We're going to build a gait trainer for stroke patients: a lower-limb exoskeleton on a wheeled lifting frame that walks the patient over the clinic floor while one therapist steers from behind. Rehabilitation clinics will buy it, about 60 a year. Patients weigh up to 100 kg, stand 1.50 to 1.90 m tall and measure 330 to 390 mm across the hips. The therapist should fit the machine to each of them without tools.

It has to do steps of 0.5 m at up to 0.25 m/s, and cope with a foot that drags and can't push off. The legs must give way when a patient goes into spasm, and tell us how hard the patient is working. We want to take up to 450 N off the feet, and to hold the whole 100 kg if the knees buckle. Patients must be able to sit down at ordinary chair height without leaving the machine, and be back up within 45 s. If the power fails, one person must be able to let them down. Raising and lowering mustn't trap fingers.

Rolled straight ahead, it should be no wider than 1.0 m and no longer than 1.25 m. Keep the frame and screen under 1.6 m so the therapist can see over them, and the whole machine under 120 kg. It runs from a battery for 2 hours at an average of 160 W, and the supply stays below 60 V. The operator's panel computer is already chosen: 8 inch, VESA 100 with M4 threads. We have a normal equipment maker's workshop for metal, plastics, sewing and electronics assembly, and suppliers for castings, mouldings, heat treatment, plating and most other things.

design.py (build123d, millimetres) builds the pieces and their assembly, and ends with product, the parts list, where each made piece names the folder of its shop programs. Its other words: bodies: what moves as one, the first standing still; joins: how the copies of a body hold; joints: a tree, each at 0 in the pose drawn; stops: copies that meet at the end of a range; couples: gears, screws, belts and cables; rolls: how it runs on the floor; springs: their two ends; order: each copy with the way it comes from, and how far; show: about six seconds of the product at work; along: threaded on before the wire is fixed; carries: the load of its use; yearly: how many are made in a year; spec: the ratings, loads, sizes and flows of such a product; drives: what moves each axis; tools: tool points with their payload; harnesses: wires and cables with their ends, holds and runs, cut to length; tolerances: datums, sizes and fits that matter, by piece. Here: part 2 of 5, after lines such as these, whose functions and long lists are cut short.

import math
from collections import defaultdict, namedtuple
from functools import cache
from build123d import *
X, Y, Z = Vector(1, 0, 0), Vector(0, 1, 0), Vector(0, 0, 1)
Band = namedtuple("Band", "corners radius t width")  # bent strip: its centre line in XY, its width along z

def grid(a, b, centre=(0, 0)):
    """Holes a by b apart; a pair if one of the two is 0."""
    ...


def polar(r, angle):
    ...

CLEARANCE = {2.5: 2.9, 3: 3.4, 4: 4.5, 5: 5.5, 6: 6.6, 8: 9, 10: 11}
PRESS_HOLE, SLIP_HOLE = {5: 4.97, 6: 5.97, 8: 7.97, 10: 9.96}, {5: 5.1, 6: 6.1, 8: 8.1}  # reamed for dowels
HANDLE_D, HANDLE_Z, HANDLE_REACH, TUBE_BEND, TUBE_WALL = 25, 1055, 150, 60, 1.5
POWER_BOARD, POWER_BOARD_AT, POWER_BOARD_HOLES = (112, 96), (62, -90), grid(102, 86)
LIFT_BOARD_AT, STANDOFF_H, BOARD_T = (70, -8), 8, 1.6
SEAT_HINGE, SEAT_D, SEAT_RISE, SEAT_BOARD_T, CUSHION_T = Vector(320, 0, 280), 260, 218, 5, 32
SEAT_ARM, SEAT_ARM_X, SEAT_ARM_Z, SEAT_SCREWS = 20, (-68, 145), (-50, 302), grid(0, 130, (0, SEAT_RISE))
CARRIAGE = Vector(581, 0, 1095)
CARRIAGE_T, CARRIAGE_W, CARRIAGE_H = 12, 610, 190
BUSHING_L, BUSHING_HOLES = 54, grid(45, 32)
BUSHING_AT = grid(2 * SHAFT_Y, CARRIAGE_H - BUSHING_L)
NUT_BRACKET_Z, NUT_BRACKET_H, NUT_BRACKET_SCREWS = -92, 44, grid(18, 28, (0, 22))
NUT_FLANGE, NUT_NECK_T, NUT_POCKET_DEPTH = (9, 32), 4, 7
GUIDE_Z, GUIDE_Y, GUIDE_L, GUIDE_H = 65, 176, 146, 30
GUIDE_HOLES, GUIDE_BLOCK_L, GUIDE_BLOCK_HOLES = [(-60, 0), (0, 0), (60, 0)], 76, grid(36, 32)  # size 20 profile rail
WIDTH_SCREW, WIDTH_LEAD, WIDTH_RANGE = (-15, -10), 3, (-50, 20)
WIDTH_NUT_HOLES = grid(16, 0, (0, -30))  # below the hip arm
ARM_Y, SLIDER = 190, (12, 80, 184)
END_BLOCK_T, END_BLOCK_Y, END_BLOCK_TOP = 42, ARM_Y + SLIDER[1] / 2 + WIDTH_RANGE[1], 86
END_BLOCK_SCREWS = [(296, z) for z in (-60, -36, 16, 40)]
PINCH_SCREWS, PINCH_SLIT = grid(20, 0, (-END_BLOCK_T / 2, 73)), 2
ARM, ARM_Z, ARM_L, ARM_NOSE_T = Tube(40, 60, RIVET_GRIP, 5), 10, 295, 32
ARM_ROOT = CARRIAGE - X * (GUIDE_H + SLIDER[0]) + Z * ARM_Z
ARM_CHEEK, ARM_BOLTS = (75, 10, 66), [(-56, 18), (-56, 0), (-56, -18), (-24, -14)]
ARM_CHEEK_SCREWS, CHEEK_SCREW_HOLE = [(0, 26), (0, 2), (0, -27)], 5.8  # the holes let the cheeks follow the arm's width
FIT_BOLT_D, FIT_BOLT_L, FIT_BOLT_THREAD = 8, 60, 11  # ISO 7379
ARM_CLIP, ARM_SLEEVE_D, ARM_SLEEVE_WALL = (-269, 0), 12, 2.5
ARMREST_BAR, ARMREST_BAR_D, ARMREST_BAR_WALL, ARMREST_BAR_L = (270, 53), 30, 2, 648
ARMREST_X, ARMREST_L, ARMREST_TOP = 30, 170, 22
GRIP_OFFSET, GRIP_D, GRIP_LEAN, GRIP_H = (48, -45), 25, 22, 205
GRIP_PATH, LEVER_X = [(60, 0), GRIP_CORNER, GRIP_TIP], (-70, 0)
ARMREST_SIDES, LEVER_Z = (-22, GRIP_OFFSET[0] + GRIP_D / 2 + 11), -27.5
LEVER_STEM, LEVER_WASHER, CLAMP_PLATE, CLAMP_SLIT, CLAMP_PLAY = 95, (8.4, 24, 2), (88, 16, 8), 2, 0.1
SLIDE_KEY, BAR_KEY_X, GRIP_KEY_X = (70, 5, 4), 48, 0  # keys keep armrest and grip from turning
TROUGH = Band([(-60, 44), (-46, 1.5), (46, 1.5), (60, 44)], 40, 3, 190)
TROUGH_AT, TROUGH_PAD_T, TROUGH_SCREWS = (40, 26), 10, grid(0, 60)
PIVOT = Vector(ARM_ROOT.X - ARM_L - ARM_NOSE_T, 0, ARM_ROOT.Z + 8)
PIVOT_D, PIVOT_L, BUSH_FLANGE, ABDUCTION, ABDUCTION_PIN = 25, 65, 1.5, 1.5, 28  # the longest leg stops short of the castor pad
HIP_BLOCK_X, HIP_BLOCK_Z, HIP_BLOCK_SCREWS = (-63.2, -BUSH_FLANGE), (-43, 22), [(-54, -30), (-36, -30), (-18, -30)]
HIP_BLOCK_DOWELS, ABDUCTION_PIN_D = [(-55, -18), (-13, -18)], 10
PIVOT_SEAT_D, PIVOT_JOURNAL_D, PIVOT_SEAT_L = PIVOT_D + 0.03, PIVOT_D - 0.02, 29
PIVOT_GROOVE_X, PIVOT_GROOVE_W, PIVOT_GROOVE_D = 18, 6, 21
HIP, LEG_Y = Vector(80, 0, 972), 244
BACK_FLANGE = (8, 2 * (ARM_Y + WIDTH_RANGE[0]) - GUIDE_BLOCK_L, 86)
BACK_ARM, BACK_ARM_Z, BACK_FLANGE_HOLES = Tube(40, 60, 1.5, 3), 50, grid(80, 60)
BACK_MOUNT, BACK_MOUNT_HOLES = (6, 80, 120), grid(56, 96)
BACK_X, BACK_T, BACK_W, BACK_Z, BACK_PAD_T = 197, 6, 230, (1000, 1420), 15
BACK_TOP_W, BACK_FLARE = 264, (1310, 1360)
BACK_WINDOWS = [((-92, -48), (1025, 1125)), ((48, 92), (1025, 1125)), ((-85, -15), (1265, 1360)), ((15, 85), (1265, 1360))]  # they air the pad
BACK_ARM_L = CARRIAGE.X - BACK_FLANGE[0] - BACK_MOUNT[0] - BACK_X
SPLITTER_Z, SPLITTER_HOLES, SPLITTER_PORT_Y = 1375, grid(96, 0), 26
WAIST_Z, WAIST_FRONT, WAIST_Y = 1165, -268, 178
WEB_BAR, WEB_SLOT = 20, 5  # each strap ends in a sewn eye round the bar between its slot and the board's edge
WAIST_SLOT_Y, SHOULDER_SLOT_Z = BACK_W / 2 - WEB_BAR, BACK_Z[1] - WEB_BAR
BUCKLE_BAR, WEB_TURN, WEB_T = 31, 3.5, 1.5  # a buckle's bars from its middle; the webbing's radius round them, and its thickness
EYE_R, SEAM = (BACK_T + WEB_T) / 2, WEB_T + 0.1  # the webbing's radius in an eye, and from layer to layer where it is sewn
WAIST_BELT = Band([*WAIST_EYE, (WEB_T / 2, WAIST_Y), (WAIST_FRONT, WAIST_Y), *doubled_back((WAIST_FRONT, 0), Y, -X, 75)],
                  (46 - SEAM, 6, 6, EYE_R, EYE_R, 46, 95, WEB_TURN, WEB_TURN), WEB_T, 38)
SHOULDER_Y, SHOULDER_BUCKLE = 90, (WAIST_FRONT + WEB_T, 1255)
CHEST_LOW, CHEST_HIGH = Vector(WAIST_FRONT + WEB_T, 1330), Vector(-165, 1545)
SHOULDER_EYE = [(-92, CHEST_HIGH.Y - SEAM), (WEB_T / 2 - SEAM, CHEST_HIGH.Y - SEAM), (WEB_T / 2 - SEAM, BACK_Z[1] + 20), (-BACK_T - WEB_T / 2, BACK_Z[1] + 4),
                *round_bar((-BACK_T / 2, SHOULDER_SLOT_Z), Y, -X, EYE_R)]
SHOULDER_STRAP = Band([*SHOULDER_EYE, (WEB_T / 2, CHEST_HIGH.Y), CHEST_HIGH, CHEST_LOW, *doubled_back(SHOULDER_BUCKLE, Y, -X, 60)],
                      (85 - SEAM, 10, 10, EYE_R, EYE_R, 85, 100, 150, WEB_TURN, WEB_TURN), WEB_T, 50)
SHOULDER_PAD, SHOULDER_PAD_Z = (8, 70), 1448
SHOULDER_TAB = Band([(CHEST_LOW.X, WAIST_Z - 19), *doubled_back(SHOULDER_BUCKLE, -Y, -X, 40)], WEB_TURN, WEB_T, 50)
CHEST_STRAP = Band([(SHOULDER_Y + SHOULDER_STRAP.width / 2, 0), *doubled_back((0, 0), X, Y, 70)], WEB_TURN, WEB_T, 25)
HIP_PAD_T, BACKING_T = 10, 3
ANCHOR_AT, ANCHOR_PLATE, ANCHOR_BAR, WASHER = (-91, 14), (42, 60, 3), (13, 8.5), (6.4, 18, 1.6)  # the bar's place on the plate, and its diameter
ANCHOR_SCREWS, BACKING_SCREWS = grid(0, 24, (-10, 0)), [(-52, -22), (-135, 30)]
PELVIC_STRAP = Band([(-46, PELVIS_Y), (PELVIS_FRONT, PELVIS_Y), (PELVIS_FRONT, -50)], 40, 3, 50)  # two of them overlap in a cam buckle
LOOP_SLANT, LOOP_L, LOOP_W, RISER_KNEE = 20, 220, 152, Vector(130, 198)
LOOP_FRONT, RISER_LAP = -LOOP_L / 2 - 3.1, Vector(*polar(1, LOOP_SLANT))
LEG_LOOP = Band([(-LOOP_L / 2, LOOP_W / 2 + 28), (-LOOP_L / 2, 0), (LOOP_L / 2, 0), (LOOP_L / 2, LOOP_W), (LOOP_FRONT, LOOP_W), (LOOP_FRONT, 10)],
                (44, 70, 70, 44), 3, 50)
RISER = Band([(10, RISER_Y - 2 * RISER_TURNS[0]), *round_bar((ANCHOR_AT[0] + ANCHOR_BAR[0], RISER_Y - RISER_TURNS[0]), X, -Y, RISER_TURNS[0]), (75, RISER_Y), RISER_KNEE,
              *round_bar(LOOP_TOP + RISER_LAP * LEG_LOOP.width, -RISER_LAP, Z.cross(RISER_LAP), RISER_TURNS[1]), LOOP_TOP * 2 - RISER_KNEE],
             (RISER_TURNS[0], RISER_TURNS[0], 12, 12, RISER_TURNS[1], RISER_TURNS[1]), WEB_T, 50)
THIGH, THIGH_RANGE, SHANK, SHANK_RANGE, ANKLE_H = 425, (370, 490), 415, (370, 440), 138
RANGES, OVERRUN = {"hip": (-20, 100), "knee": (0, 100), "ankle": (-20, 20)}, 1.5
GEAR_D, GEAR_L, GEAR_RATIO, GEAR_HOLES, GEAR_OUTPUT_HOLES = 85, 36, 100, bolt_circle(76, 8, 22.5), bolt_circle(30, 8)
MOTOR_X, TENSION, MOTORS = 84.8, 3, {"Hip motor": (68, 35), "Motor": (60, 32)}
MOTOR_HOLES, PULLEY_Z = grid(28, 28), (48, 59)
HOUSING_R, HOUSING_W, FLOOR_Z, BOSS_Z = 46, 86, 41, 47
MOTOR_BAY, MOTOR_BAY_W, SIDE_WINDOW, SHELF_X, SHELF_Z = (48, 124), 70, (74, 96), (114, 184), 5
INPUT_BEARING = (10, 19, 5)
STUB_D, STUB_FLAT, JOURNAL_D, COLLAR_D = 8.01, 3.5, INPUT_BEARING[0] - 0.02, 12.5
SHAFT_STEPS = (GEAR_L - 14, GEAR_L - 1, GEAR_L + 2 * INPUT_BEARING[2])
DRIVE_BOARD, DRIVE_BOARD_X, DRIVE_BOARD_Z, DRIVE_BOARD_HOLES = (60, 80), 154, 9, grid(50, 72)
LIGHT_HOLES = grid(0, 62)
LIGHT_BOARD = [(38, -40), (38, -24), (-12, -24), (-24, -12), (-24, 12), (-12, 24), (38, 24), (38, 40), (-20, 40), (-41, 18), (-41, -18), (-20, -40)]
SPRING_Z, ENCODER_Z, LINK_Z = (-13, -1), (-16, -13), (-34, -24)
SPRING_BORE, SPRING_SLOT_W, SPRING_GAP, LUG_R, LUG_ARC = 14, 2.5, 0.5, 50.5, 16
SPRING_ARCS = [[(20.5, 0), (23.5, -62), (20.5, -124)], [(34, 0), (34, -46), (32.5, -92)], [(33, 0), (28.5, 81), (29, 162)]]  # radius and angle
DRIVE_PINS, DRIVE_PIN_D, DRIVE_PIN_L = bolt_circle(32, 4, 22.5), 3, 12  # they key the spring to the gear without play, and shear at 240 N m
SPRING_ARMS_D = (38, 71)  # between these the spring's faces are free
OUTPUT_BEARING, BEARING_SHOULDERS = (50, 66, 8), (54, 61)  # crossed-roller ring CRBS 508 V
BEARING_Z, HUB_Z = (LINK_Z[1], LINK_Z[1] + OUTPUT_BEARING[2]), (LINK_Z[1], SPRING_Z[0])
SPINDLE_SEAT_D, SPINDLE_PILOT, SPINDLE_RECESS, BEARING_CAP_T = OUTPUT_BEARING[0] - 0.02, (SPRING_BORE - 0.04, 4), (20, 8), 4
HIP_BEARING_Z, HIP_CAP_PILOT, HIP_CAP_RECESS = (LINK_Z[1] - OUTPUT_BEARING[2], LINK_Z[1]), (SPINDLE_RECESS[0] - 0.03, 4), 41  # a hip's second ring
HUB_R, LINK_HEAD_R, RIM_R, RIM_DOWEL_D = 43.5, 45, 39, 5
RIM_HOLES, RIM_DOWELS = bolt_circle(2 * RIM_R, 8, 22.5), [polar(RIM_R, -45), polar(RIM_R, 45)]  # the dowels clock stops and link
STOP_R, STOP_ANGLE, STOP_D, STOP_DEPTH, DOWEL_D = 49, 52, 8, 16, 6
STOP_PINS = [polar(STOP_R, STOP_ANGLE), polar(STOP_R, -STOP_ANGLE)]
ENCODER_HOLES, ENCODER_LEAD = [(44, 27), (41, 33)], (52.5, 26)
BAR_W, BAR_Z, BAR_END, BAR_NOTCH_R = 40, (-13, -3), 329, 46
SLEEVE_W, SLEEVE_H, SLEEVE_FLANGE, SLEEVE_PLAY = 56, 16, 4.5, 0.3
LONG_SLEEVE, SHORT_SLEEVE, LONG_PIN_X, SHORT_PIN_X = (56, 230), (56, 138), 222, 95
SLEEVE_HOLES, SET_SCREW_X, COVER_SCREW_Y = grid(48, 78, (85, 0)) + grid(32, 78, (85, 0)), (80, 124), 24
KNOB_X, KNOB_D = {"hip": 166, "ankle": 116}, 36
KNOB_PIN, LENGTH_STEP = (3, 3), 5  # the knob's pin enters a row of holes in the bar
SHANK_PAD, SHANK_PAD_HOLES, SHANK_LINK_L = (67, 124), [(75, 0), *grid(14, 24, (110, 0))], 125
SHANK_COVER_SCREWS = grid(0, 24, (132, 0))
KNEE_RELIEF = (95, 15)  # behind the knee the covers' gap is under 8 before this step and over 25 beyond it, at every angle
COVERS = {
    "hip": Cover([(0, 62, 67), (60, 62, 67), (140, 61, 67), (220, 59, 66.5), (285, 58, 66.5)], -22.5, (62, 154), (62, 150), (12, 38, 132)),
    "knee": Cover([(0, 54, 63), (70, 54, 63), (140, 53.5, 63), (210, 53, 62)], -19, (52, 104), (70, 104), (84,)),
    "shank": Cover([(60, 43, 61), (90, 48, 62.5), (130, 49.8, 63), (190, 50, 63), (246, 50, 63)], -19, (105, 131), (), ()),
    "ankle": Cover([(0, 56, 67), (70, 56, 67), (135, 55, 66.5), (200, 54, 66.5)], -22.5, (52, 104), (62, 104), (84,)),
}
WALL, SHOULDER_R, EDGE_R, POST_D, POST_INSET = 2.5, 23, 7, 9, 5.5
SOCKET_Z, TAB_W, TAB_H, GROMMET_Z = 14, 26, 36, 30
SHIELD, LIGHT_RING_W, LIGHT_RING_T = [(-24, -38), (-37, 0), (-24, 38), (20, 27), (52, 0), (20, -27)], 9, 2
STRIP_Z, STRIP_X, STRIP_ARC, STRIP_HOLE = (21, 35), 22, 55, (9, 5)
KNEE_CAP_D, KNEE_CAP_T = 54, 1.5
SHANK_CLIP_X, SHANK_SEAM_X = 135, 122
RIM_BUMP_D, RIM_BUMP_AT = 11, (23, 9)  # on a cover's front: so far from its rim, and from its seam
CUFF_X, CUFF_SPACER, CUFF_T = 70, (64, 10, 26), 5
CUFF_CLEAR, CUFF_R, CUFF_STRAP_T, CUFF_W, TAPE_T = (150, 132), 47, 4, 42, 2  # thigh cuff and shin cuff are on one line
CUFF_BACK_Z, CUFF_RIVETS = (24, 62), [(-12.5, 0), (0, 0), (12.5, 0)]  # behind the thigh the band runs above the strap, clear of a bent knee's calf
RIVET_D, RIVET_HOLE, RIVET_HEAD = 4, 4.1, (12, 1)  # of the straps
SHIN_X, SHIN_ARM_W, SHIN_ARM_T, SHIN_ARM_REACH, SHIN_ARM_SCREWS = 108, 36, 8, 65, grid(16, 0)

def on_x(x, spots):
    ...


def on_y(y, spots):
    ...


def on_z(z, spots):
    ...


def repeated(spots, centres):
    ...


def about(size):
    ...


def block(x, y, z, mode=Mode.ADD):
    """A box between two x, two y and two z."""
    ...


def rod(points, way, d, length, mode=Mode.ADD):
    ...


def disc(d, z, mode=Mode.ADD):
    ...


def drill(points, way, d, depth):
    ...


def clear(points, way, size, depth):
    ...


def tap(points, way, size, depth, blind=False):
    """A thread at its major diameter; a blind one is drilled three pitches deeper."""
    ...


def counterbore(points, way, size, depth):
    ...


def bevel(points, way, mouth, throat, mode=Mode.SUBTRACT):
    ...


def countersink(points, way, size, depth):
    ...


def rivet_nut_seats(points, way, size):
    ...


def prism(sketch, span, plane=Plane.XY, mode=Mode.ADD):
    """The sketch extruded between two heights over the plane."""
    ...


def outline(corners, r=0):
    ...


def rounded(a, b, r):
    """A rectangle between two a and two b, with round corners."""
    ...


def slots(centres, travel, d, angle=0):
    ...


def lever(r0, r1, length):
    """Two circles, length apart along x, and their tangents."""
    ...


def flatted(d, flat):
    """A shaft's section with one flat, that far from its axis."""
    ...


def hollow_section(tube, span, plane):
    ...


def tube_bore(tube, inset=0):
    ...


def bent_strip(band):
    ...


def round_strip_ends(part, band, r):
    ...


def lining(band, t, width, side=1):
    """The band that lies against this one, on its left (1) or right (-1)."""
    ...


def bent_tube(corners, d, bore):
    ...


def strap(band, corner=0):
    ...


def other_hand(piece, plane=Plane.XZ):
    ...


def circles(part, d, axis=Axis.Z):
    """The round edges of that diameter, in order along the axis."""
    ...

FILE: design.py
def make_seat_arm():
    """Its foot rests on one pin: behind the hinge when folded up, with its tail when folded down."""
    (tail, back), (low, top) = SEAT_ARM_X, SEAT_ARM_Z
    with BuildPart() as part:
        side_view = [(tail, low), (back - 70, low), (back, -22), (back, top), (back - 18, top), (back - 32, 14), (-12, 14), (tail, low + 20)]
        prism(outline(side_view, 7), about(SEAT_ARM), Plane.XZ)
        prism(slots([(50, -16)], 36, 26), about(SEAT_ARM), Plane.XZ, Mode.SUBTRACT)
        drill([(0, -SEAT_ARM / 2, 0)], Y, 10.2, SEAT_ARM)
        tap(on_x(back, SEAT_SCREWS), -X, 6, 34)
    return part.part


def make_seat_board():
    with BuildPart() as part:
        rod([(0, 0, SEAT_RISE)], X, SEAT_D, SEAT_BOARD_T)
        countersink(on_x(SEAT_BOARD_T, SEAT_SCREWS), -X, 6, SEAT_BOARD_T)
    return part.part


# ======== Carriage ========

def guide_screws():
    return repeated(GUIDE_HOLES, grid(2 * GUIDE_Y, 2 * GUIDE_Z))


def nut_pocket():
    """The carriage rests on the nut bracket by this pocket's upper wall."""
    return rounded(about(NUT_FLANGE[1] + 16), (NUT_BRACKET_Z - 0.3, NUT_BRACKET_Z + NUT_BRACKET_H), 7)


def make_carriage_plate():
    with BuildPart() as part:
        prism(rounded(about(CARRIAGE_W), about(CARRIAGE_H), 3), (0, CARRIAGE_T), Plane.YZ)
        for window in ((-178, -60), (60, 178)):
            prism(rounded(window, (-46, 12), 15), (0, CARRIAGE_T), Plane.YZ, Mode.SUBTRACT)
        counterbore(on_x(0, repeated(BUSHING_HOLES, BUSHING_AT)), X, 8, CARRIAGE_T)
        prism(nut_pocket(), (CARRIAGE_T - NUT_POCKET_DEPTH, CARRIAGE_T), Plane.YZ, Mode.SUBTRACT)
        clear(on_x(0, repeated(NUT_BRACKET_SCREWS, [(0, NUT_BRACKET_Z)])), X, 6, CARRIAGE_T)
        tap(on_x(0, guide_screws()), X, 5, CARRIAGE_T)
        tap(on_x(0, [(side * y, z) for y, z in END_BLOCK_SCREWS for side in (-1, 1)]), X, 6, CARRIAGE_T)
        tap(on_x(0, repeated(BACK_FLANGE_HOLES, [(0, BACK_ARM_Z)])), X, 8, CARRIAGE_T)
    return part.part


def end_block_body():
    """Takes the armrest bar and a bush of the width screw."""
    edge, bar_y = CARRIAGE_W / 2, ARMREST_BAR[0]
    with BuildPart() as part:
        profile = [(END_BLOCK_Y, -28), (edge - 24, -28), (edge - 24, -CARRIAGE_H / 2), (edge, -CARRIAGE_H / 2), (edge, END_BLOCK_TOP), (END_BLOCK_Y, END_BLOCK_TOP)]
        prism(outline(profile, 7), (-END_BLOCK_T, 0), Plane.YZ)
        drill(on_x(0, [ARMREST_BAR]), -X, ARMREST_BAR_D + CLAMP_PLAY / 2, END_BLOCK_T)
        chamfer(circles(part, ARMREST_BAR_D + CLAMP_PLAY / 2, Axis.X)[0], 0.5)
        counterbore(on_x(-END_BLOCK_T, END_BLOCK_SCREWS), X, 6, END_BLOCK_T)
        drill(on_y(END_BLOCK_Y, [WIDTH_SCREW]), Y, 12, edge - END_BLOCK_Y)
        drill([(WIDTH_SCREW[0], edge, -74)], -Y, 11, 24)
        counterbore(on_y(edge, PINCH_SCREWS), -Y, 6, edge - bar_y)
        tap(on_y(END_BLOCK_Y, PINCH_SCREWS), Y, 6, bar_y - END_BLOCK_Y)
    return part.part


def make_right_end_block():
    """Two screws draw its slit top shut on the armrest bar."""
    with BuildPart() as part:
        add(end_block_body())
        block((-END_BLOCK_T, 0), [ARMREST_BAR[0] + y for y in about(PINCH_SLIT)], (ARMREST_BAR[1], END_BLOCK_TOP), Mode.SUBTRACT)
    return part.part


def make_left_end_block():
    return other_hand(make_right_end_block())


def slider_screws():
    return repeated(GUIDE_BLOCK_HOLES, grid(0, 2 * GUIDE_Z)) + WIDTH_NUT_HOLES


def cheek_screws():
    return repeated(ARM_CHEEK_SCREWS, grid(ARM.w + ARM_CHEEK[1], 0, (0, ARM_Z)))


def make_slider_plate():
    t, width, height = SLIDER
    with BuildPart() as part:
        prism(rounded(about(width), about(height), 5), (0, t), Plane.YZ)
        counterbore(on_x(0, slider_screws()), X, 5, t)
        drill(on_x(0, cheek_screws()), X, CHEEK_SCREW_HOLE, t)
    return part.part


def make_arm_cheek():
    length, t, height = ARM_CHEEK
    with BuildPart() as part:
        block((-length, 0), about(t), about(height))
        fillet(part.edges().filter_by(Axis.Y).group_by(Axis.X)[0], 5)
        drill(on_y(-t / 2, ARM_BOLTS), Y, FIT_BOLT_D, t)
        tap(on_x(0, ARM_CHEEK_SCREWS), -X, 5, 15, blind=True)
    return part.part


def make_hip_arm():
    with BuildPart() as part:
        hollow_section(ARM, (-ARM_L, 0), Plane.YZ)
        drill(on_y(-ARM.w / 2, ARM_BOLTS), Y, ARM_SLEEVE_D + 0.2, ARM.w)
        for side in (-1, 1):
            bevel(on_y(side * ARM.w / 2, ARM_BOLTS), Y * -side, ARM_SLEEVE_D + 3, ARM_SLEEVE_D)  # takes the sleeve's weld, which is dressed flush
            rivet_nut_seats(on_y(side * ARM.w / 2, [ARM_CLIP]), Y * -side, 4)
    return part.part


def make_arm_sleeve():
    """Keeps a fitted bolt from crushing the hip arm. After welding it is reamed in one pass with both cheeks, which then stay with their arm."""
    return ring(FIT_BOLT_D, ARM_SLEEVE_D, about(ARM.w))


def make_arm_nose():
    """Closes the hip arm and carries the abduction pivot, which is its origin, and the stop pin."""
    drop = ARM_ROOT.Z - PIVOT.Z
    with BuildPart() as part:
        prism(rounded(about(ARM.w), (drop - ARM.h / 2, drop + ARM.h / 2), ARM.r), (0, ARM_NOSE_T), Plane.YZ)
        drill([(0, 0, 0)], X, PIVOT_D, PIVOT_SEAT_L)
        drill([(0, 0, 0)], X, PIVOT_D - 7, ARM_NOSE_T)
        chamfer(circles(part, PIVOT_D, Axis.X)[0], 0.5)
        tap([(PIVOT_GROOVE_X, 0, drop + ARM.h / 2)], -Z, 8, drop + ARM.h / 2)
        drill([(0, 0, -ABDUCTION_PIN)], X, PRESS_HOLE[ABDUCTION_PIN_D], ARM_NOSE_T)
    return part.part


def make_pivot_pin():
    """Pressed into the arm's nose, any way round, until it stands on the bore's step. A set screw's dog lies in its groove."""
    with BuildPart() as part:
        disc(PIVOT_SEAT_D, (-PIVOT_SEAT_L, 0))
        disc(PIVOT_JOURNAL_D, (0, PIVOT_L))
        chamfer([circles(part, PIVOT_SEAT_D)[0], circles(part, PIVOT_JOURNAL_D)[-1]], 1)
        add(ring(PIVOT_GROOVE_D, 2 * PIVOT_D, [z - PIVOT_GROOVE_X for z in about(PIVOT_GROOVE_W)]), mode=Mode.SUBTRACT)
        tap([(0, 0, PIVOT_L)], -Z, 10, 20, blind=True)
    return part.part


def make_right_hip_block():
    with BuildPart() as part:
        prism(rounded(about(ARM.w), HIP_BLOCK_Z, 4), HIP_BLOCK_X, Plane.YZ)
        drill([(0, 0, 0)], -X, PIVOT_D + 3, PIVOT_L)
        chamfer(circles(part, PIVOT_D + 3, Axis.X), 0.4)
        with BuildSketch(Plane.YZ.offset(HIP_BLOCK_X[1])):
            SlotArc(Edge.make_circle(ABDUCTION_PIN, start_angle=269.8 - ABDUCTION + 0.4, end_angle=269.8), ABDUCTION_PIN_D + 0.2)
        extrude(amount=-7, mode=Mode.SUBTRACT)
        tap(on_y(ARM.w / 2, HIP_BLOCK_SCREWS), -Y, 8, 17, blind=True)
        drill(on_y(ARM.w / 2, HIP_BLOCK_DOWELS), -Y, PRESS_HOLE[DOWEL_D], 11)
        drill(on_y(ARM.w / 2, HIP_BLOCK_DOWELS), -Y, DOWEL_D - 0.2, 12)
    return part.part


def make_left_hip_block():
    return other_hand(make_right_hip_block())


def stop_heading(joint):
    """Where the middle of the spring's two stop lugs lies on the left leg's link."""
    return (180 if joint == "hip" else 0) - sum(RANGES[joint]) / 2


def on_link(spots, joint):
    return [Vector(spot).rotate(Axis.Z, stop_heading(joint)) + Z * LINK_Z[0] for spot in spots]


def link_head(joint):
    """A link closes the output hub over the bearing's outer ring; the dowels let it go on in one position only."""
    t = LINK_Z[1] - LINK_Z[0]
    disc(BEARING_SHOULDERS[1], LINK_Z, Mode.SUBTRACT)
    clear(on_link(RIM_HOLES, joint), Z, 5, t)
    drill(on_link(RIM_DOWELS, joint), Z, SLIP_HOLE[RIM_DOWEL_D], t)


def on_bracket(spots):
    """Places on the hip block in the left hip's plane: x down, y rearward."""
    return [(HIP.Z - PIVOT.Z - z, PIVOT.X + x - HIP.X) for x, z in spots]


def make_left_hip_bracket():
    """Its seat takes the hip's second bearing ring."""
    with BuildPart() as part:
        prism(outline([(5, 1 - LINK_HEAD_R), (5, LINK_HEAD_R - 1), (-66, 46), (-92, 72), (-92, 128), (-156, 128), (-156, 22), (-78, -24)], 9), LINK_Z)
        disc(2 * LINK_HEAD_R, LINK_Z)
        link_head("hip")
        disc(OUTPUT_BEARING[1], HIP_BEARING_Z, Mode.SUBTRACT)
        chamfer(circles(part, OUTPUT_BEARING[1])[-1], 0.4)
        tap(on_z(LINK_Z[0], repeated(ANCHOR_SCREWS, [ANCHOR_AT])), Z, 8, 10)
        clear(on_z(LINK_Z[0], on_bracket(HIP_BLOCK_SCREWS)), Z, 8, 10)
        drill(on_z(LINK_Z[0], on_bracket(HIP_BLOCK_DOWELS)), Z, SLIP_HOLE[DOWEL_D], 10)
        tap(on_z(LINK_Z[0], BACKING_SCREWS), Z, 6, 10)
    return part.part


def make_right_hip_bracket():
    return other_hand(make_left_hip_bracket())


def hip_pad_outline():
    return outline([(62, -70), (62, 70), (-155, 64), (-150, -70)], 22)


def anchor_outline(play):
    return Pos(ANCHOR_AT) * rounded(about(ANCHOR_PLATE[0] + 2 * play), about(ANCHOR_PLATE[1] + 2 * play), 6)


def make_hip_pad():
    with BuildPart() as part:
        prism(hip_pad_outline(), about(HIP_PAD_T))
        prism(anchor_outline(1), about(HIP_PAD_T), mode=Mode.SUBTRACT)
        drill(on_z(-HIP_PAD_T / 2, BACKING_SCREWS), Z, WASHER[1] + 1, HIP_PAD_T)
    return part.part


def make_hip_pad_backing():
    """Carries the pad and the pelvic strap, but none of the patient's weight."""
    with BuildPart() as part:
        prism(hip_pad_outline(), about(BACKING_T))
        disc(2 * LINK_HEAD_R, about(BACKING_T), Mode.SUBTRACT)
        prism(anchor_outline(0.5), about(BACKING_T), mode=Mode.SUBTRACT)
        clear(on_z(-BACKING_T / 2, BACKING_SCREWS), Z, 6, BACKING_T)
    return part.part


# ======== Armrests ========

def make_armrest_bar():
    with BuildPart() as part:
        rod([(0, 0, 0)], -X, ARMREST_BAR_D, ARMREST_BAR_L)
        drill([(0, 0, 0)], -X, ARMREST_BAR_D - 2 * ARMREST_BAR_WALL, ARMREST_BAR_L)
    return part.part


def lever_stems(y):
    return on_y(y, [(x, LEVER_Z) for x in LEVER_X])


def key_seats(side):
    """Where the keys stand on bar and grip tube, in the armrest's body: toward its thick corners."""
    up, down = Vector(0, side, 1).normalized(), Vector(0, side, -1).normalized()
    return (Plane(X * BAR_KEY_X + up * ARMREST_BAR_D / 2, X, up),
            Plane(Vector(GRIP_KEY_X, side * GRIP_OFFSET[0], GRIP_OFFSET[1]) + down * GRIP_D / 2, X, down))


def make_slide_key():
    with BuildPart() as part:
        block(about(SLIDE_KEY[0]), about(SLIDE_KEY[1]), (0, SLIDE_KEY[2]))
    return part.part


def make_clamp_plate():
    """The nut of both levers; it spreads their pull over the armrest's body."""
    length, width, t = CLAMP_PLATE
    with BuildPart() as part:
        prism(rounded(about(length), about(width), 3), (0, t))
        tap(on_z(0, grid(LEVER_X[1] - LEVER_X[0], 0)), Z, 8, t)
    return part.part


def make_right_armrest_body():
    """Slides on the bar, whose axis is its origin, and takes the grip tube lower down and further out. The levers draw both slit bores shut.

    Keyways take the torque on both tubes, so the clamp only keeps them from sliding.
    """
    (inside, out), low, belly = ARMREST_SIDES, GRIP_OFFSET[1] - 20, LEVER_Z - 12
    trough_seats = on_z(ARMREST_TOP, [(TROUGH_AT[0] + x, TROUGH_AT[1]) for _, x in TROUGH_SCREWS])
    with BuildPart() as part:
        profile = [(inside, ARMREST_TOP), (inside, belly), (18, belly), (28, low), (out, low), (out, -13), (58, -8), (58, ARMREST_TOP)]
        prism(outline(profile, 7), about(ARMREST_L), Plane.YZ)
        prism(outline([(62, low - 1), (ARMREST_L / 2 + 1, low - 1), (ARMREST_L / 2 + 1, -28)]), about(160), Plane.XZ, Mode.SUBTRACT)
        with BuildSketch(mode=Mode.PRIVATE) as hollow:
            offset(outline(profile, 7), -4)
            Circle(ARMREST_BAR_D / 2 + 5, mode=Mode.SUBTRACT)
            with Locations(GRIP_OFFSET):
                Circle(GRIP_D / 2 + 5, mode=Mode.SUBTRACT)
            with Locations([(seat.origin.Y, seat.origin.Z) for seat in key_seats(1)]):
                Circle(10, mode=Mode.SUBTRACT)
        prism(hollow.faces().sort_by(SortBy.AREA)[-1], (4 - ARMREST_L / 2, 60), Plane.YZ, Mode.SUBTRACT)
        drill(on_x(ARMREST_L / 2, [(38, 0)]), -X, 14, 30)  # lets the powder out
        rod(lever_stems(out), -Y, 26, out - inside)
        prism(outline(profile, 7), about(ARMREST_L), Plane.YZ, Mode.INTERSECT)
        rod(trough_seats, -Z, 12, 12)
        drill([(-ARMREST_L / 2, 0, 0)], X, ARMREST_BAR_D + CLAMP_PLAY, ARMREST_L)
        drill(on_x(-ARMREST_L / 2, [GRIP_OFFSET]), X, GRIP_D + CLAMP_PLAY, ARMREST_L)
        block(about(ARMREST_L), about(CLAMP_SLIT), (belly, 0), Mode.SUBTRACT)
        with Locations((0, GRIP_OFFSET[0], 0)):
            block(about(ARMREST_L), about(CLAMP_SLIT), (GRIP_OFFSET[1], 0), Mode.SUBTRACT)
            block(about(ARMREST_L), (0, out), (-CLAMP_SLIT, 0), Mode.SUBTRACT)
        clear(lever_stems(out), -Y, 8, out - inside)
        with Locations(key_seats(1)):
            block(about(3 * ARMREST_L), about(SLIDE_KEY[1] + 0.3), (-1, SLIDE_KEY[2] + 0.5), Mode.SUBTRACT)
        with Locations((sum(LEVER_X) / 2, inside, LEVER_Z)):
            block(about(CLAMP_PLATE[0] + 1), (0, CLAMP_PLATE[2]), about(CLAMP_PLATE[1] + 1), Mode.SUBTRACT)
        drill(trough_seats, -Z, 5, 10)
    return part.part


def make_left_armrest_body():
    return other_hand(make_right_armrest_body())


def make_armrest_trough():
    with BuildPart() as part:
        bent_strip(TROUGH)
        round_strip_ends(part, TROUGH, 14)
        countersink(on_y(TROUGH.t, TROUGH_SCREWS), -Y, 4, TROUGH.t)
    return part.part


def armrest_pad_band():
    return lining(TROUGH, TROUGH_PAD_T, TROUGH.width)


def make_armrest_pad():
    return strap(armrest_pad_band(), 14)


def make_grip_tube():
    with BuildPart() as part:
        bent_tube(GRIP_PATH, GRIP_D, GRIP_D - 2 * TUBE_WALL)
    return part.part


# ======== Back and harness ========

def make_back_arm():
    with BuildPart() as part:
        hollow_section(BACK_ARM, (0, BACK_ARM_L), Plane.YZ)
    return part.part


def make_back_flange():
    """Its two ends are the inner stops of the width slides."""
    t, width, height = BACK_FLANGE
    with BuildPart() as part:
        prism(outline([(-width / 2, height / 2), (-width / 2, 0), (-55, -height / 2), (55, -height / 2), (width / 2, 0), (width / 2, height / 2)], 6), (-t, 0), Plane.YZ)
        prism(tube_bore(BACK_ARM, 3), (-t, 0), Plane.YZ, Mode.SUBTRACT)
        clear(on_x(0, BACK_FLANGE_HOLES), -X, 8, t)
    return part.part


def make_back_mount():
    t, width, height = BACK_MOUNT
    with BuildPart() as part:
        prism(rounded(about(width), about(height), 8), (0, t), Plane.YZ)
        prism(tube_bore(BACK_ARM, 3), (0, t), Plane.YZ, Mode.SUBTRACT)
        tap(on_x(0, BACK_MOUNT_HOLES), X, 5, t)
    return part.part


def back_outline():
    side = [(BACK_W / 2, BACK_Z[0]), (BACK_W / 2, BACK_FLARE[0]), (BACK_TOP_W / 2, BACK_FLARE[1]), (BACK_TOP_W / 2, BACK_Z[1])]
    return outline(side + [(-y, z) for y, z in side[::-1]], 15)


def make_back_board():
    """Its origin is on the floor under its rear face."""
    with BuildPart() as part:
        prism(back_outline(), (-BACK_T, 0), Plane.YZ)
        for window in BACK_WINDOWS:
            prism(rounded(*window, 20), (-BACK_T, 0), Plane.YZ, Mode.SUBTRACT)
        countersink(on_x(-BACK_T, repeated(BACK_MOUNT_HOLES, [(0, CARRIAGE.Z + BACK_ARM_Z)])), X, 5, BACK_T)
        prism(slots(grid(2 * WAIST_SLOT_Y - WEB_SLOT, 0, (0, WAIST_Z)), WAIST_BELT.width, WEB_SLOT, 90), (-BACK_T, 0), Plane.YZ, Mode.SUBTRACT)
        prism(slots(grid(2 * SHOULDER_Y, 0, (0, SHOULDER_SLOT_Z - WEB_SLOT / 2)), SHOULDER_STRAP.width, WEB_SLOT), (-BACK_T, 0), Plane.YZ, Mode.SUBTRACT)
        tap(on_x(0, repeated(SPLITTER_HOLES, [(0, SPLITTER_Z)])), -X, 4, BACK_T)
    return part.part


def make_back_pad():
    with BuildPart() as part:
        prism(back_outline(), (-BACK_PAD_T, 0), Plane.YZ)
    return part.part


def make_waist_belt():
    return strap(WAIST_BELT)


def make_shoulder_strap():
    return strap(SHOULDER_STRAP)


def shoulder_pad_band():
    slope = (CHEST_HIGH - CHEST_LOW).normalized()
    corners = [(SHOULDER_EYE[1][0], SHOULDER_PAD_Z), SHOULDER_EYE[1], CHEST_HIGH - slope * SEAM / slope.Y, CHEST_LOW + slope * 60]
    return lining(Band(corners, (85 - SEAM, 100), WEB_T, SHOULDER_STRAP.width), *SHOULDER_PAD)


def make_shoulder_pad():
    return strap(shoulder_pad_band(), 8)


def make_shoulder_tab():
    return strap(SHOULDER_TAB)


def make_chest_strap():
    return strap(CHEST_STRAP)


def make_pelvic_strap():
    return strap(PELVIC_STRAP)


def make_riser():
    return strap(RISER)


def make_leg_loop():
    return strap(LEG_LOOP)


def groin_pad_band():
    corners = [(LOOP_L / 2, LOOP_W / 2), *LEG_LOOP.corners[3:5], (LOOP_FRONT, LOOP_W / 2 + 30)]
    return lining(LEG_LOOP._replace(corners=corners, radius=LEG_LOOP.radius[2:]), 8, 70)


def make_groin_pad():
    return strap(groin_pad_band())

# ======== Drive ========

def make_drive_housing():
    """Gear and motor go in from -z and hang on its floor; the belt runs outside the floor, the board lies on the shelf."""
    half, seat = HOUSING_W / 2, INPUT_BEARING[1]
    board_holes = repeated(DRIVE_BOARD_HOLES, [(DRIVE_BOARD_X, 0)])
    with BuildPart() as part:
        with BuildSketch() as plan:
            Circle(HOUSING_R)
            side = [(0, HOUSING_R), (34, HOUSING_R), (44, half), (SHELF_X[1], half)]
            Polygon(*[(x, -y) for x, y in side], *side[::-1], align=None)
            fillet(plan.vertices().filter_by(lambda v: 30 < v.X < 50), 12)
            fillet(plan.vertices().group_by(Axis.X)[-1], 4)
        extrude(amount=FLOOR_Z)
        disc(28, (FLOOR_Z, BOSS_Z))
        rod(on_z(FLOOR_Z, LIGHT_HOLES), Z, 7, BOSS_Z - FLOOR_Z)
        block((SHELF_X[0], SHELF_X[1] + 1), about(100), (SHELF_Z, FLOOR_Z), Mode.SUBTRACT)
        block((SHORT_SLEEVE[1], SHELF_X[1] + 1), about(100), (0, 1.5), Mode.SUBTRACT)  # the other drive's sleeve passes here
        rod(on_z(SHELF_Z, board_holes), Z, 7, DRIVE_BOARD_Z - SHELF_Z)
        # Gear seat, input bearings
        disc(GEAR_D, (0, GEAR_L), Mode.SUBTRACT)
        disc(seat, (GEAR_L, GEAR_L + 2 * INPUT_BEARING[2]), Mode.SUBTRACT)
        disc(seat - 2, (GEAR_L, BOSS_Z), Mode.SUBTRACT)
        chamfer(circles(part, GEAR_D)[0], 0.4)
        # Motor bay, its side windows, and the slots that tension the belt
        prism(rounded(MOTOR_BAY, about(MOTOR_BAY_W), 7), (0, GEAR_L), mode=Mode.SUBTRACT)
        block(SIDE_WINDOW, about(100), (0, GEAR_L - 2), Mode.SUBTRACT)
        prism(slots([(MOTOR_X, 0)], TENSION, 22.2), (GEAR_L, FLOOR_Z), mode=Mode.SUBTRACT)
        prism(slots(repeated(MOTOR_HOLES, [(MOTOR_X, 0)]), TENSION, CLEARANCE[4]), (GEAR_L, FLOOR_Z), mode=Mode.SUBTRACT)
        clear(on_z(FLOOR_Z, GEAR_HOLES), -Z, 4, FLOOR_Z - GEAR_L)
        drill(on_z(0, STOP_PINS), Z, PRESS_HOLE[STOP_D], STOP_DEPTH)
        drill(on_z(0, STOP_PINS), Z, STOP_D - 0.2, STOP_DEPTH + 2)
        tap(on_z(0, SLEEVE_HOLES), Z, 4, 10, blind=True)
        tap(on_z(0, ENCODER_HOLES), Z, 2.5, 6, blind=True)
        tap(on_z(DRIVE_BOARD_Z, board_holes), -Z, 3, DRIVE_BOARD_Z)
        tap(on_z(BOSS_Z, LIGHT_HOLES), -Z, 3, 6, blind=True)
    return part.part


def make_input_shaft():
    tip, seat, collar = SHAFT_STEPS
    with BuildPart() as part:
        prism(flatted(STUB_D, STUB_FLAT), (tip, seat))
        disc(JOURNAL_D, (seat, collar))
        chamfer(circles(part, JOURNAL_D)[0], 0.4)
        disc(COLLAR_D, (collar, PULLEY_Z[0]))
        prism(flatted(STUB_D, STUB_FLAT), PULLEY_Z)
    return part.part


def spring_slots():
    """Each of two slots has three prongs on a radial bar; between the two lie the folded arms."""
    prongs = [Edge.make_three_point_arc(*[polar(*point) for point in arc]) for arc in SPRING_ARCS]
    slot = [*prongs, Edge.make_line(prongs[0] @ 0, prongs[1] @ 0)]
    return [path.rotate(Axis.Z, turn) for turn in (0, 180) for path in slot]


def torque_spring(joint):
    """Two folded arms between the gear's output and the rim: 5,600 N m a radian, 360 MPa at a hip's rated torque and 605 at the peak.

    The rim's lugs meet the housing's dowels just outside the joint's range. It works the same either way up.
    """
    (low, high), t = RANGES[joint], SPRING_Z[1] - SPRING_Z[0]
    flank = 180 - STOP_ANGLE - math.degrees(math.asin(STOP_D / 2 / STOP_R)) - (high - low) / 2 - OVERRUN
    with BuildPart() as part:
        with BuildSketch(Plane.XY.offset(SPRING_Z[0])) as plan:
            for start in (-flank, flank - LUG_ARC):
                with BuildLine():
                    lug = CenterArc((0, 0), LUG_R, start, LUG_ARC)
                    Polyline(lug @ 1, (0, 0), lug @ 0)
                make_face()
                Circle(HUB_R)
            fillet(plan.vertices().filter_by(lambda v: abs(v.Y) > 1 and math.hypot(v.X, v.Y) < HUB_R + 1), 1)
            for path in spring_slots():
                SlotArc(path, SPRING_SLOT_W, mode=Mode.SUBTRACT)
        extrude(amount=t)
        disc(SPRING_BORE, SPRING_Z, Mode.SUBTRACT)
        clear(on_z(SPRING_Z[0], GEAR_OUTPUT_HOLES), Z, 5, t)
        drill(on_z(SPRING_Z[0], DRIVE_PINS), Z, DRIVE_PIN_D, t)
        tap(on_z(SPRING_Z[0], RIM_HOLES), Z, 5, t)
        drill(on_z(SPRING_Z[0], RIM_DOWELS), Z, SLIP_HOLE[RIM_DOWEL_D], t)
    return part.part


def make_hip_torque_spring():
    return torque_spring("hip")


def make_knee_torque_spring():
    return torque_spring("knee")


def make_ankle_torque_spring():
    return torque_spring("ankle")


def make_output_spindle():
    """Screwed to the gear's output through the spring's middle. The bearing on it takes the limb's weight and side moments past the spring."""
    face = SPRING_Z[0]
    with BuildPart() as part:
        disc(SPINDLE_SEAT_D, BEARING_Z)
        disc(BEARING_SHOULDERS[0], (BEARING_Z[1], face - SPRING_GAP))
        disc(SPRING_ARMS_D[0], (face - SPRING_GAP, face))
        disc(SPINDLE_PILOT[0], (face, face + SPINDLE_PILOT[1]))
        chamfer([circles(part, SPINDLE_SEAT_D)[0], circles(part, SPINDLE_PILOT[0])[-1]], 0.5)
        drill([(0, 0, BEARING_Z[0])], Z, *SPINDLE_RECESS)
        clear(on_z(face, GEAR_OUTPUT_HOLES), -Z, 5, face - BEARING_Z[0])
    return part.part


def make_bearing_cap():
    """Unpainted: its eight 12.9 screws are tightened to 9 N m."""
    with BuildPart() as part:
        disc(BEARING_SHOULDERS[0], (-BEARING_CAP_T, 0))
        drill([(0, 0, 0)], -Z, 15, BEARING_CAP_T)
        clear(on_z(0, GEAR_OUTPUT_HOLES), -Z, 5, BEARING_CAP_T)
    return part.part


def make_hip_bearing_cap():
    """Lengthens the spindle for a second ring. The pair bears 560 N m; a planted sole slips sideways at 380."""
    face = BEARING_Z[0]
    with BuildPart() as part:
        disc(BEARING_SHOULDERS[0], (LINK_Z[0], HIP_BEARING_Z[0]))
        disc(SPINDLE_SEAT_D, HIP_BEARING_Z)
        disc(HIP_CAP_PILOT[0], (face, face + HIP_CAP_PILOT[1]))
        chamfer([circles(part, SPINDLE_SEAT_D)[-1], circles(part, HIP_CAP_PILOT[0])[-1]], 0.5)
        disc(HIP_CAP_RECESS, (LINK_Z[0], face - BEARING_CAP_T), Mode.SUBTRACT)
        clear(on_z(face, GEAR_OUTPUT_HOLES), -Z, 5, BEARING_CAP_T)
    return part.part


def make_output_hub():
    """Holds the bearing's outer ring between the spring's rim and the link."""
    t = HUB_Z[1] - HUB_Z[0]
    with BuildPart() as part:
        disc(2 * HUB_R, HUB_Z)
        disc(BEARING_SHOULDERS[1], HUB_Z, Mode.SUBTRACT)
        disc(OUTPUT_BEARING[1], BEARING_Z, Mode.SUBTRACT)
        chamfer(circles(part, OUTPUT_BEARING[1])[0], 0.4)
        drill([(0, 0, HUB_Z[1])], -Z, SPRING_ARMS_D[1], SPRING_GAP)
        clear(on_z(HUB_Z[0], RIM_HOLES), Z, 5, t)
        drill(on_z(HUB_Z[0], RIM_DOWELS), Z, PRESS_HOLE[RIM_DOWEL_D], t)
    return part.part


def sleeve_profile():
    """The extrusion's outline and its hole, in y and z."""
    side = [(HOUSING_W / 2, 0), (HOUSING_W / 2, -SLEEVE_FLANGE), (SLEEVE_W / 2, -SLEEVE_FLANGE), (SLEEVE_W / 2, -SLEEVE_H)]
    half, low, high = (BAR_W + SLEEVE_PLAY) / 2, BAR_Z[0] - SLEEVE_PLAY / 2, BAR_Z[1] + SLEEVE_PLAY / 2
    return [(-y, z) for y, z in side] + side[::-1], [(-half, low), (half, low), (half, high), (-half, high)]


def sleeve(span, pin, clamps, fixings):
    outer, hole = sleeve_profile()
    with BuildPart() as part:
        prism(outline(outer), span, Plane.YZ)
        prism(outline(hole), span, Plane.YZ, Mode.SUBTRACT)
        clear(on_z(0, SLEEVE_HOLES), -Z, 4, SLEEVE_FLANGE)
        drill([(pin, 0, 0)], -Z, PRESS_HOLE[DOWEL_D], SLEEVE_H)
        for side in (-1, 1):
            tap(on_z(0, [(x, side * COVER_SCREW_Y) for x in fixings]), -Z, 4, SLEEVE_H)
            tap(on_y(side * SLEEVE_W / 2, [(x, -SLEEVE_H / 2) for x in clamps]), Y * -side, 6, 9)
    return part.part


def make_long_sleeve():
    return sleeve(LONG_SLEEVE, LONG_PIN_X, KNOB_X.values(), {*COVERS["hip"].fixings, *COVERS["ankle"].fixings})


def make_short_sleeve():
    return sleeve(SHORT_SLEEVE, SHORT_PIN_X, SET_SCREW_X, COVERS["knee"].fixings)


def link_bar(start, lengths, knob):
    """A sliding bar, measured from the knee and turned over for the other leg. The slot ends its travel; the hollow end clears the next hub."""
    prism(rounded((start, BAR_END), about(BAR_W), 1), BAR_Z)
    drill([(lengths[0], 0, BAR_Z[0])], Z, 2 * BAR_NOTCH_R, 10)
    prism(slots([(sum(lengths) / 2 - LONG_PIN_X, 0)], lengths[1] - lengths[0] - 1, DOWEL_D + 1), BAR_Z, mode=Mode.SUBTRACT)
    settings = range(lengths[0], lengths[1] + 1, LENGTH_STEP)
    drill(on_y(-BAR_W / 2, [(length - knob, sum(BAR_Z) / 2) for length in settings]), Y, KNOB_PIN[0] + 0.3, KNOB_PIN[1] + 0.8)


def make_thigh_bar():
    with BuildPart() as part:
        link_bar(SHORT_SLEEVE[0] + 2, THIGH_RANGE, KNOB_X["hip"])
        drill([(SHORT_PIN_X, 0, BAR_Z[0])], Z, DOWEL_D + 0.2, 10)
    return part.part


def knee_reliefs(span, play=0):
    """Narrows the top of the shank's bar or pad, so that it lies inside the cover's step."""
    x, y = KNEE_RELIEF[0] + WALL + 0.5 - play, KNEE_RELIEF[1] - 2 * WALL + play
    for side in (-1, 1):
        prism(rounded((0, x), sorted((side * y, side * BAR_W)), 9), span, mode=Mode.SUBTRACT)


def shank_pad(play):
    span = (LINK_Z[1], BAR_Z[0])
    with BuildPart(mode=Mode.PRIVATE) as part:
        prism(rounded((SHANK_PAD[0] - play, SHANK_PAD[1] + play), about(BAR_W + 2 * play), 5), span)
        knee_reliefs(span, play)
    return part.part


def make_shank_bar():
    with BuildPart() as part:
        link_bar(SHANK_PAD[0], SHANK_RANGE, KNOB_X["ankle"])
        knee_reliefs(BAR_Z)
        clear(on_z(BAR_Z[0], SHANK_PAD_HOLES), Z, 6, 10)
        tap(on_z(BAR_Z[0], SHANK_COVER_SCREWS), Z, 4, 10)
    return part.part


def make_left_shank_link():
    with BuildPart() as part:
        prism(lever(LINK_HEAD_R, BAR_W / 2 + 1, SHANK_LINK_L), LINK_Z)
        block((SHANK_LINK_L, SHANK_LINK_L + BAR_W), about(60), LINK_Z, Mode.SUBTRACT)
        add(shank_pad(0))
        link_head("knee")
        tap(on_z(BAR_Z[0], SHANK_PAD_HOLES), -Z, 6, 12, blind=True)
        tap(on_z(LINK_Z[0], repeated(SHIN_ARM_SCREWS, [(SHIN_X, 0)])), Z, 5, BAR_Z[0] - LINK_Z[0])
    return part.part


def make_right_shank_link():
    return other_hand(make_left_shank_link())


def circuit_board(size, holes):
    with BuildPart() as part:
        prism(rounded(about(size[0]), about(size[1]), 2), (0, BOARD_T))
        drill(on_z(0, holes), Z, 3.2, BOARD_T)
    return part.part


def make_drive_board():
    return circuit_board(DRIVE_BOARD, DRIVE_BOARD_HOLES)


def make_power_board():
    return circuit_board(POWER_BOARD, POWER_BOARD_HOLES)


def make_light_board():
    """Lies round the gear pulley, under the light ring."""
    with BuildPart() as part:
        prism(outline(LIGHT_BOARD, 2), (0, BOARD_T))
        drill(on_z(0, LIGHT_HOLES), Z, 3.2, BOARD_T)
    return part.part


# ======== Leg covers, drawn for the left leg ========

def rear_side(cover):
    """The sign of y at the rear of a left cover: hip and shank covers run downward, the others upward."""
    return 1 if cover in ("hip", "shank") else -1


def half_width(cover, x):
    rows = COVERS[cover].rows
    (x0, w0, _), (x1, w1, _) = next(pair for pair in zip(rows, rows[1:]) if x <= pair[1][0])
    return w0 + (w1 - w0) * (x - x0) / (x1 - x0)


def cover_section(half, low, high, inset):
    with BuildSketch() as sketch:
        with Locations((0, (low + high) / 2)):
            Rectangle(2 * (half - inset), high - low - 2 * inset)
        fillet(sketch.vertices().group_by(Axis.Y)[-1], SHOULDER_R - inset)
        fillet(sketch.vertices().group_by(Axis.Y)[0], EDGE_R - inset)
    return sketch.sketch


@cache
def cover_body(cover, inset=0):
    """The skin of a cover, or the room that lies inset inside it."""
    rows, low = COVERS[cover].rows, COVERS[cover].low
    sections = [Plane.YZ.offset(x) * cover_section(half, low, high, inset) for x, half, high in rows]
    with BuildPart() as part:
        loft(sections)
        if rows[0][0] == 0:
            revolve(sections[0].face().split(Plane.ZX), Axis.Z, 180)
        else:
            block((0, rows[0][0] + inset), about(200), about(200), Mode.SUBTRACT)
            prism(rounded((0, KNEE_RELIEF[0] + inset), (KNEE_RELIEF[1] - inset, 100), 6 + inset), about(200), mode=Mode.SUBTRACT)
    return part.part


def cover_posts(cover):
    return [(x, side * (half_width(cover, x) - POST_INSET)) for x in COVERS[cover].posts for side in (-1, 1)]


def wall_posts(cover, span):
    rod(on_z(span[0], cover_posts(cover)), Z, POST_D, span[1] - span[0])
    web = POST_INSET - WALL / 2
    with Locations([(x, y + math.copysign(web / 2, y), sum(span) / 2) for x, y in cover_posts(cover)]):
        Box(POST_D, web, span[1] - span[0])


def cover_fixings(cover):
    return [(x, side * COVER_SCREW_Y) for x in COVERS[cover].fixings for side in (-1, 1)] or SHANK_COVER_SCREWS


def socket_seats(cover):
    return [Vector(x, rear_side(cover) * half_width(cover, x), SOCKET_Z) for x in COVERS[cover].sockets]


def half_shell(cover, keep):
    add(cover_body(cover))
    add(cover_body(cover, WALL), mode=Mode.SUBTRACT)
    split(bisect_by=Plane.XY, keep=keep)


def shield(inset):
    with BuildSketch() as sketch:
        with BuildLine():
            for k in (0, 2, 4):
                ThreePointArc(SHIELD[k], SHIELD[k + 1], SHIELD[(k + 2) % 6])
        make_face()
        fillet(sketch.vertices(), 13)
        if inset:
            offset(amount=-inset)
    return sketch.sketch


def shield_ring(inset):
    return Face(shield(inset).wire(), [shield(LIGHT_RING_W - inset).wire()])


def status_band(play):
    """The status window follows the hip cover's front edge up toward the top; it shares the light ring's lamps."""
    r = COVERS["hip"].rows[0][1] - WALL / 2
    corner = Vector(-r * math.tan(math.radians(STRIP_ARC / 2)), -r)
    end = corner + Vector(*polar(1 + play - corner.X, 180 - STRIP_ARC))
    return Band([(STRIP_X + play, -r), corner, end], r, WALL + 20 * play, STRIP_Z[1] - STRIP_Z[0] + 2 * play)


def knee_cap_outline(play):
    with BuildSketch() as sketch:
        Circle(KNEE_CAP_D / 2 + play)
        with Locations((-KNEE_CAP_D / 2, 0)):
            RectangleRounded(22 + 2 * play, 26 + 2 * play, 3)
    return sketch.sketch


def length_ticks(cover):
    """The outer cover's rim reads the link's length off these, every 10 mm."""
    lengths, outer = (THIGH_RANGE, "hip") if cover == "knee" else (SHANK_RANGE, "ankle")
    places = [length - COVERS[outer].rows[-1][0] for length in range(lengths[0], lengths[1] + 1, 10)]
    with Locations([(x, -rear_side(cover) * half_width(cover, x), 16) for x in places]):
        Box(1, 1.2, 12, mode=Mode.SUBTRACT)


@cache
def outer_cover(cover):
    """The white half."""
    rear, end, top = rear_side(cover), COVERS[cover].rows[-1][0], COVERS[cover].rows[0][2]
    with BuildPart() as part:
        half_shell(cover, Keep.TOP)
        wall_posts(cover, (0, 14))
        drill(on_z(0, cover_posts(cover)), Z, 4, 8)
        for seat in socket_seats(cover):
            with Locations(seat):
                block(about(TAB_W + 0.6), about(12), (-SOCKET_Z, TAB_H + 0.3 - SOCKET_Z), Mode.SUBTRACT)
        if cover in KNOB_X:
            # Groove of the light ring, open to the lamps but for two bridges
            prism(shield_ring(-2), (top - 4, top - 2.2))
            prism(shield_ring(-0.2), (top - LIGHT_RING_T, top + 1), mode=Mode.SUBTRACT)
            prism(shield_ring(2) - rounded((-4, 4), about(100), 1), (top - 8, top), mode=Mode.SUBTRACT)
            x = end - RIM_BUMP_AT[0]
            with Locations(Plane((x, -rear * (half_width(cover, x) - 1), RIM_BUMP_AT[1]), z_dir=Y * -rear)):
                Cone(RIM_BUMP_D / 2 + 1, RIM_BUMP_D / 2 - 1, 5, align=(Align.CENTER, Align.CENTER, Align.MIN))
        else:
            length_ticks(cover)
        if cover == "hip":
            prism(outline([(88, -26), (88, 26), (228, 22), (228, -22)], 16), (top - 1.2, top + 1), mode=Mode.SUBTRACT)
            add(Pos(0, 0, sum(STRIP_Z) / 2) * strap(status_band(0.05)), mode=Mode.SUBTRACT)
            block((end - 40, end + 1), (rear * 50, rear * 70), (0, TAB_H), Mode.SUBTRACT)  # clears the knee's plug on a short thigh
        if cover == "knee":
            prism(knee_cap_outline(3), (top - KNEE_CAP_T - 1.8, top - KNEE_CAP_T))
            prism(knee_cap_outline(1), (top - KNEE_CAP_T, top + 1), mode=Mode.SUBTRACT)
        if cover == "shank":
            with BuildPart(mode=Mode.SUBTRACT):
                block((SHANK_SEAM_X, SHANK_SEAM_X + 1), about(200), about(200))
                add(cover_body(cover, 0.6), mode=Mode.SUBTRACT)
            rod([shank_clip_seat()], Y * -rear, 14, 8)
            drill([shank_clip_seat()], Y * -rear, 5, 8)
    return part.part


def shank_clip_seat():
    return Vector(SHANK_CLIP_X, half_width("shank", SHANK_CLIP_X) + 3, 26)


@cache
def inner_cover(cover):
    """The black half, toward the patient. It carries the sockets."""
    rear, low = rear_side(cover), COVERS[cover].low
    seat = BAR_Z[0] if cover == "shank" else -SLEEVE_H
    with BuildPart() as part:
        half_shell(cover, Keep.BOTTOM)
        wall_posts(cover, (-9, 0))
        clear(on_z(0, cover_posts(cover)), -Z, 3, 9)
        drill(on_z(-5, cover_posts(cover)), -Z, 6.2, 20)
        rod(on_z(low + 1, cover_fixings(cover)), Z, 11, seat - low - 1)
        countersink(on_z(low, cover_fixings(cover)), Z, 4, seat - low)
        for socket in socket_seats(cover):
            with Locations(socket):
                block(about(TAB_W), (rear * 0.4, -rear * (WALL + 0.1)), (-SOCKET_Z - 4, TAB_H - SOCKET_Z))
            drill([socket + Y * rear], Y * -rear, 12.3, 6)
        if cover == "ankle":
            drill([socket_seats(cover)[0] + Vector(0, rear, GROMMET_Z - SOCKET_Z)], Y * -rear, 6, 6)
        if cover == "shank":
            add(shank_pad(0.5), mode=Mode.SUBTRACT)
        else:
            disc(2 * HUB_R + 2, (low - 1, low + 4), Mode.SUBTRACT)
        if cover == "knee":
            knob = THIGH_RANGE[0] - KNOB_X["hip"]
            block((knob - 5, knob + 10), (-rear * 45, -rear * 60), (-12, 0), Mode.SUBTRACT)  # clears the knob on a short thigh
        if cover in KNOB_X:
            drill([(KNOB_X[cover], 0, -SLEEVE_H / 2)], Y * -rear, 8, 70)
    return part.part


def make_left_hip_cover():
    return outer_cover("hip")


def make_right_hip_cover():
    return other_hand(outer_cover("hip"))


def make_left_hip_inner_cover():
    return inner_cover("hip")


def make_right_hip_inner_cover():
    return other_hand(inner_cover("hip"))


def make_left_knee_cover():
    return outer_cover("knee")


def make_right_knee_cover():
    return other_hand(outer_cover("knee"))


def make_left_knee_inner_cover():
    return inner_cover("knee")


def make_right_knee_inner_cover():
    return other_hand(inner_cover("knee"))


def make_left_shank_cover():
    return outer_cover("shank")


def make_right_shank_cover():
    return other_hand(outer_cover("shank"))


def make_left_shank_inner_cover():
    return inner_cover("shank")


def make_right_shank_inner_cover():
    return other_hand(inner_cover("shank"))


def make_left_ankle_cover():
    return outer_cover("ankle")


def make_right_ankle_cover():
    return other_hand(outer_cover("ankle"))


def make_left_ankle_inner_cover():
    return inner_cover("ankle")


def make_right_ankle_inner_cover():
    return other_hand(inner_cover("ankle"))


def make_light_ring():
    with BuildPart() as part:
        prism(shield_ring(0), (0, LIGHT_RING_T))
    return part.part


def make_status_window():
    band = status_band(0)
    with BuildPart() as part:
        bent_strip(band)
        for end in band.corners[::2]:
            along = (band.corners[1] - Vector(end)).normalized()
            drill([Vector(end) + along * STRIP_HOLE[0] - Z.cross(along) * WALL], Z.cross(along), STRIP_HOLE[1], 2 * WALL)
    return part.part


def make_knee_cap():
    """A seam parts its disc from its tab."""
    with BuildPart() as part:
        prism(knee_cap_outline(0), (0, KNEE_CAP_T))
        disc(KNEE_CAP_D + 2, (KNEE_CAP_T - 0.5, KNEE_CAP_T), Mode.SUBTRACT)
        disc(KNEE_CAP_D - 1, (0, KNEE_CAP_T))
    return part.part


# ======== Cuffs ========

def cuff_strap():
    """Padded webbing round the thigh; its ends lap on the inner side and in front."""
    near, reach, lap = CUFF_SPACER[1] + CUFF_T + CUFF_STRAP_T / 2, (CUFF_CLEAR[0] + CUFF_STRAP_T) / 2, CUFF_STRAP_T + TAPE_T
    far = near + CUFF_CLEAR[1] + CUFF_STRAP_T
    corners = [(-20, far), (reach, far), (reach, near), (-reach, near), (-reach, far + lap), (reach + lap, far + lap), (reach + lap, near + CUFF_R)]
    return Band(corners, (CUFF_R,) * 4 + (CUFF_R + lap,), CUFF_STRAP_T, CUFF_W)


def cuff_band():
    """The stiff part of the thigh cuff, beside and behind the leg. It is open toward the other leg, so it takes a thigh of any width."""
    near, back = CUFF_SPACER[1] + CUFF_T / 2, -(CUFF_CLEAR[0] + CUFF_T) / 2 - CUFF_STRAP_T
    return Band([(CUFF_SPACER[0] / 2, near), (back, near), (back, near + 85)], 43, CUFF_T, 2 * CUFF_BACK_Z[1])


def cuff_pad_band():
    return lining(cuff_band(), CUFF_STRAP_T, CUFF_BACK_Z[1] - CUFF_BACK_Z[0] + 5, -1)


def make_cuff_spacer():
    length, t, width = CUFF_SPACER
    with BuildPart() as part:
        prism(rounded(about(length), about(width), 5), (-t, 0), Plane.XZ)
        prism(slots([(0, 0)], 2 * CUFF_RIVETS[-1][0], 9), (-t, 0), Plane.XZ, Mode.SUBTRACT)  # for the rivets' tails
        clear(on_y(0, grid(2 * COVER_SCREW_Y, 0)), Y, 4, t)
    return part.part


def make_right_lower_cuff_band():
    half, low, (under, top) = CUFF_SPACER[0] / 2, 3 - CUFF_W / 2, CUFF_BACK_Z
    with BuildPart() as part:
        bent_strip(cuff_band())
        block(about(200), about(300), (-top, low), Mode.SUBTRACT)
        block((-100, -half), about(300), (low, under), Mode.SUBTRACT)
        corners = part.edges().filter_by(lambda e: abs(e.length - CUFF_T) < 0.01)
        fillet([e for e in corners if e.center().X > -half - 1] + corners.group_by(Axis.Y)[-1], 7)
        countersink(on_y(CUFF_SPACER[1] + CUFF_T, grid(2 * COVER_SCREW_Y, 0)), -Y, 4, CUFF_T)
        drill(on_y(CUFF_SPACER[1], CUFF_RIVETS), Y, RIVET_HOLE, CUFF_T)
    return part.part


def make_left_lower_cuff_band():
    return other_hand(make_right_lower_cuff_band(), Plane.XY)


def make_cuff_pad():
    return strap(cuff_pad_band(), 8)


def riveted_strap(band, points, way):
    """Its holes are melted through, which seals the weave."""
    with BuildPart() as part:
        bent_strip(band)
        drill(points, way, RIVET_HOLE, band.t)
    return part.part
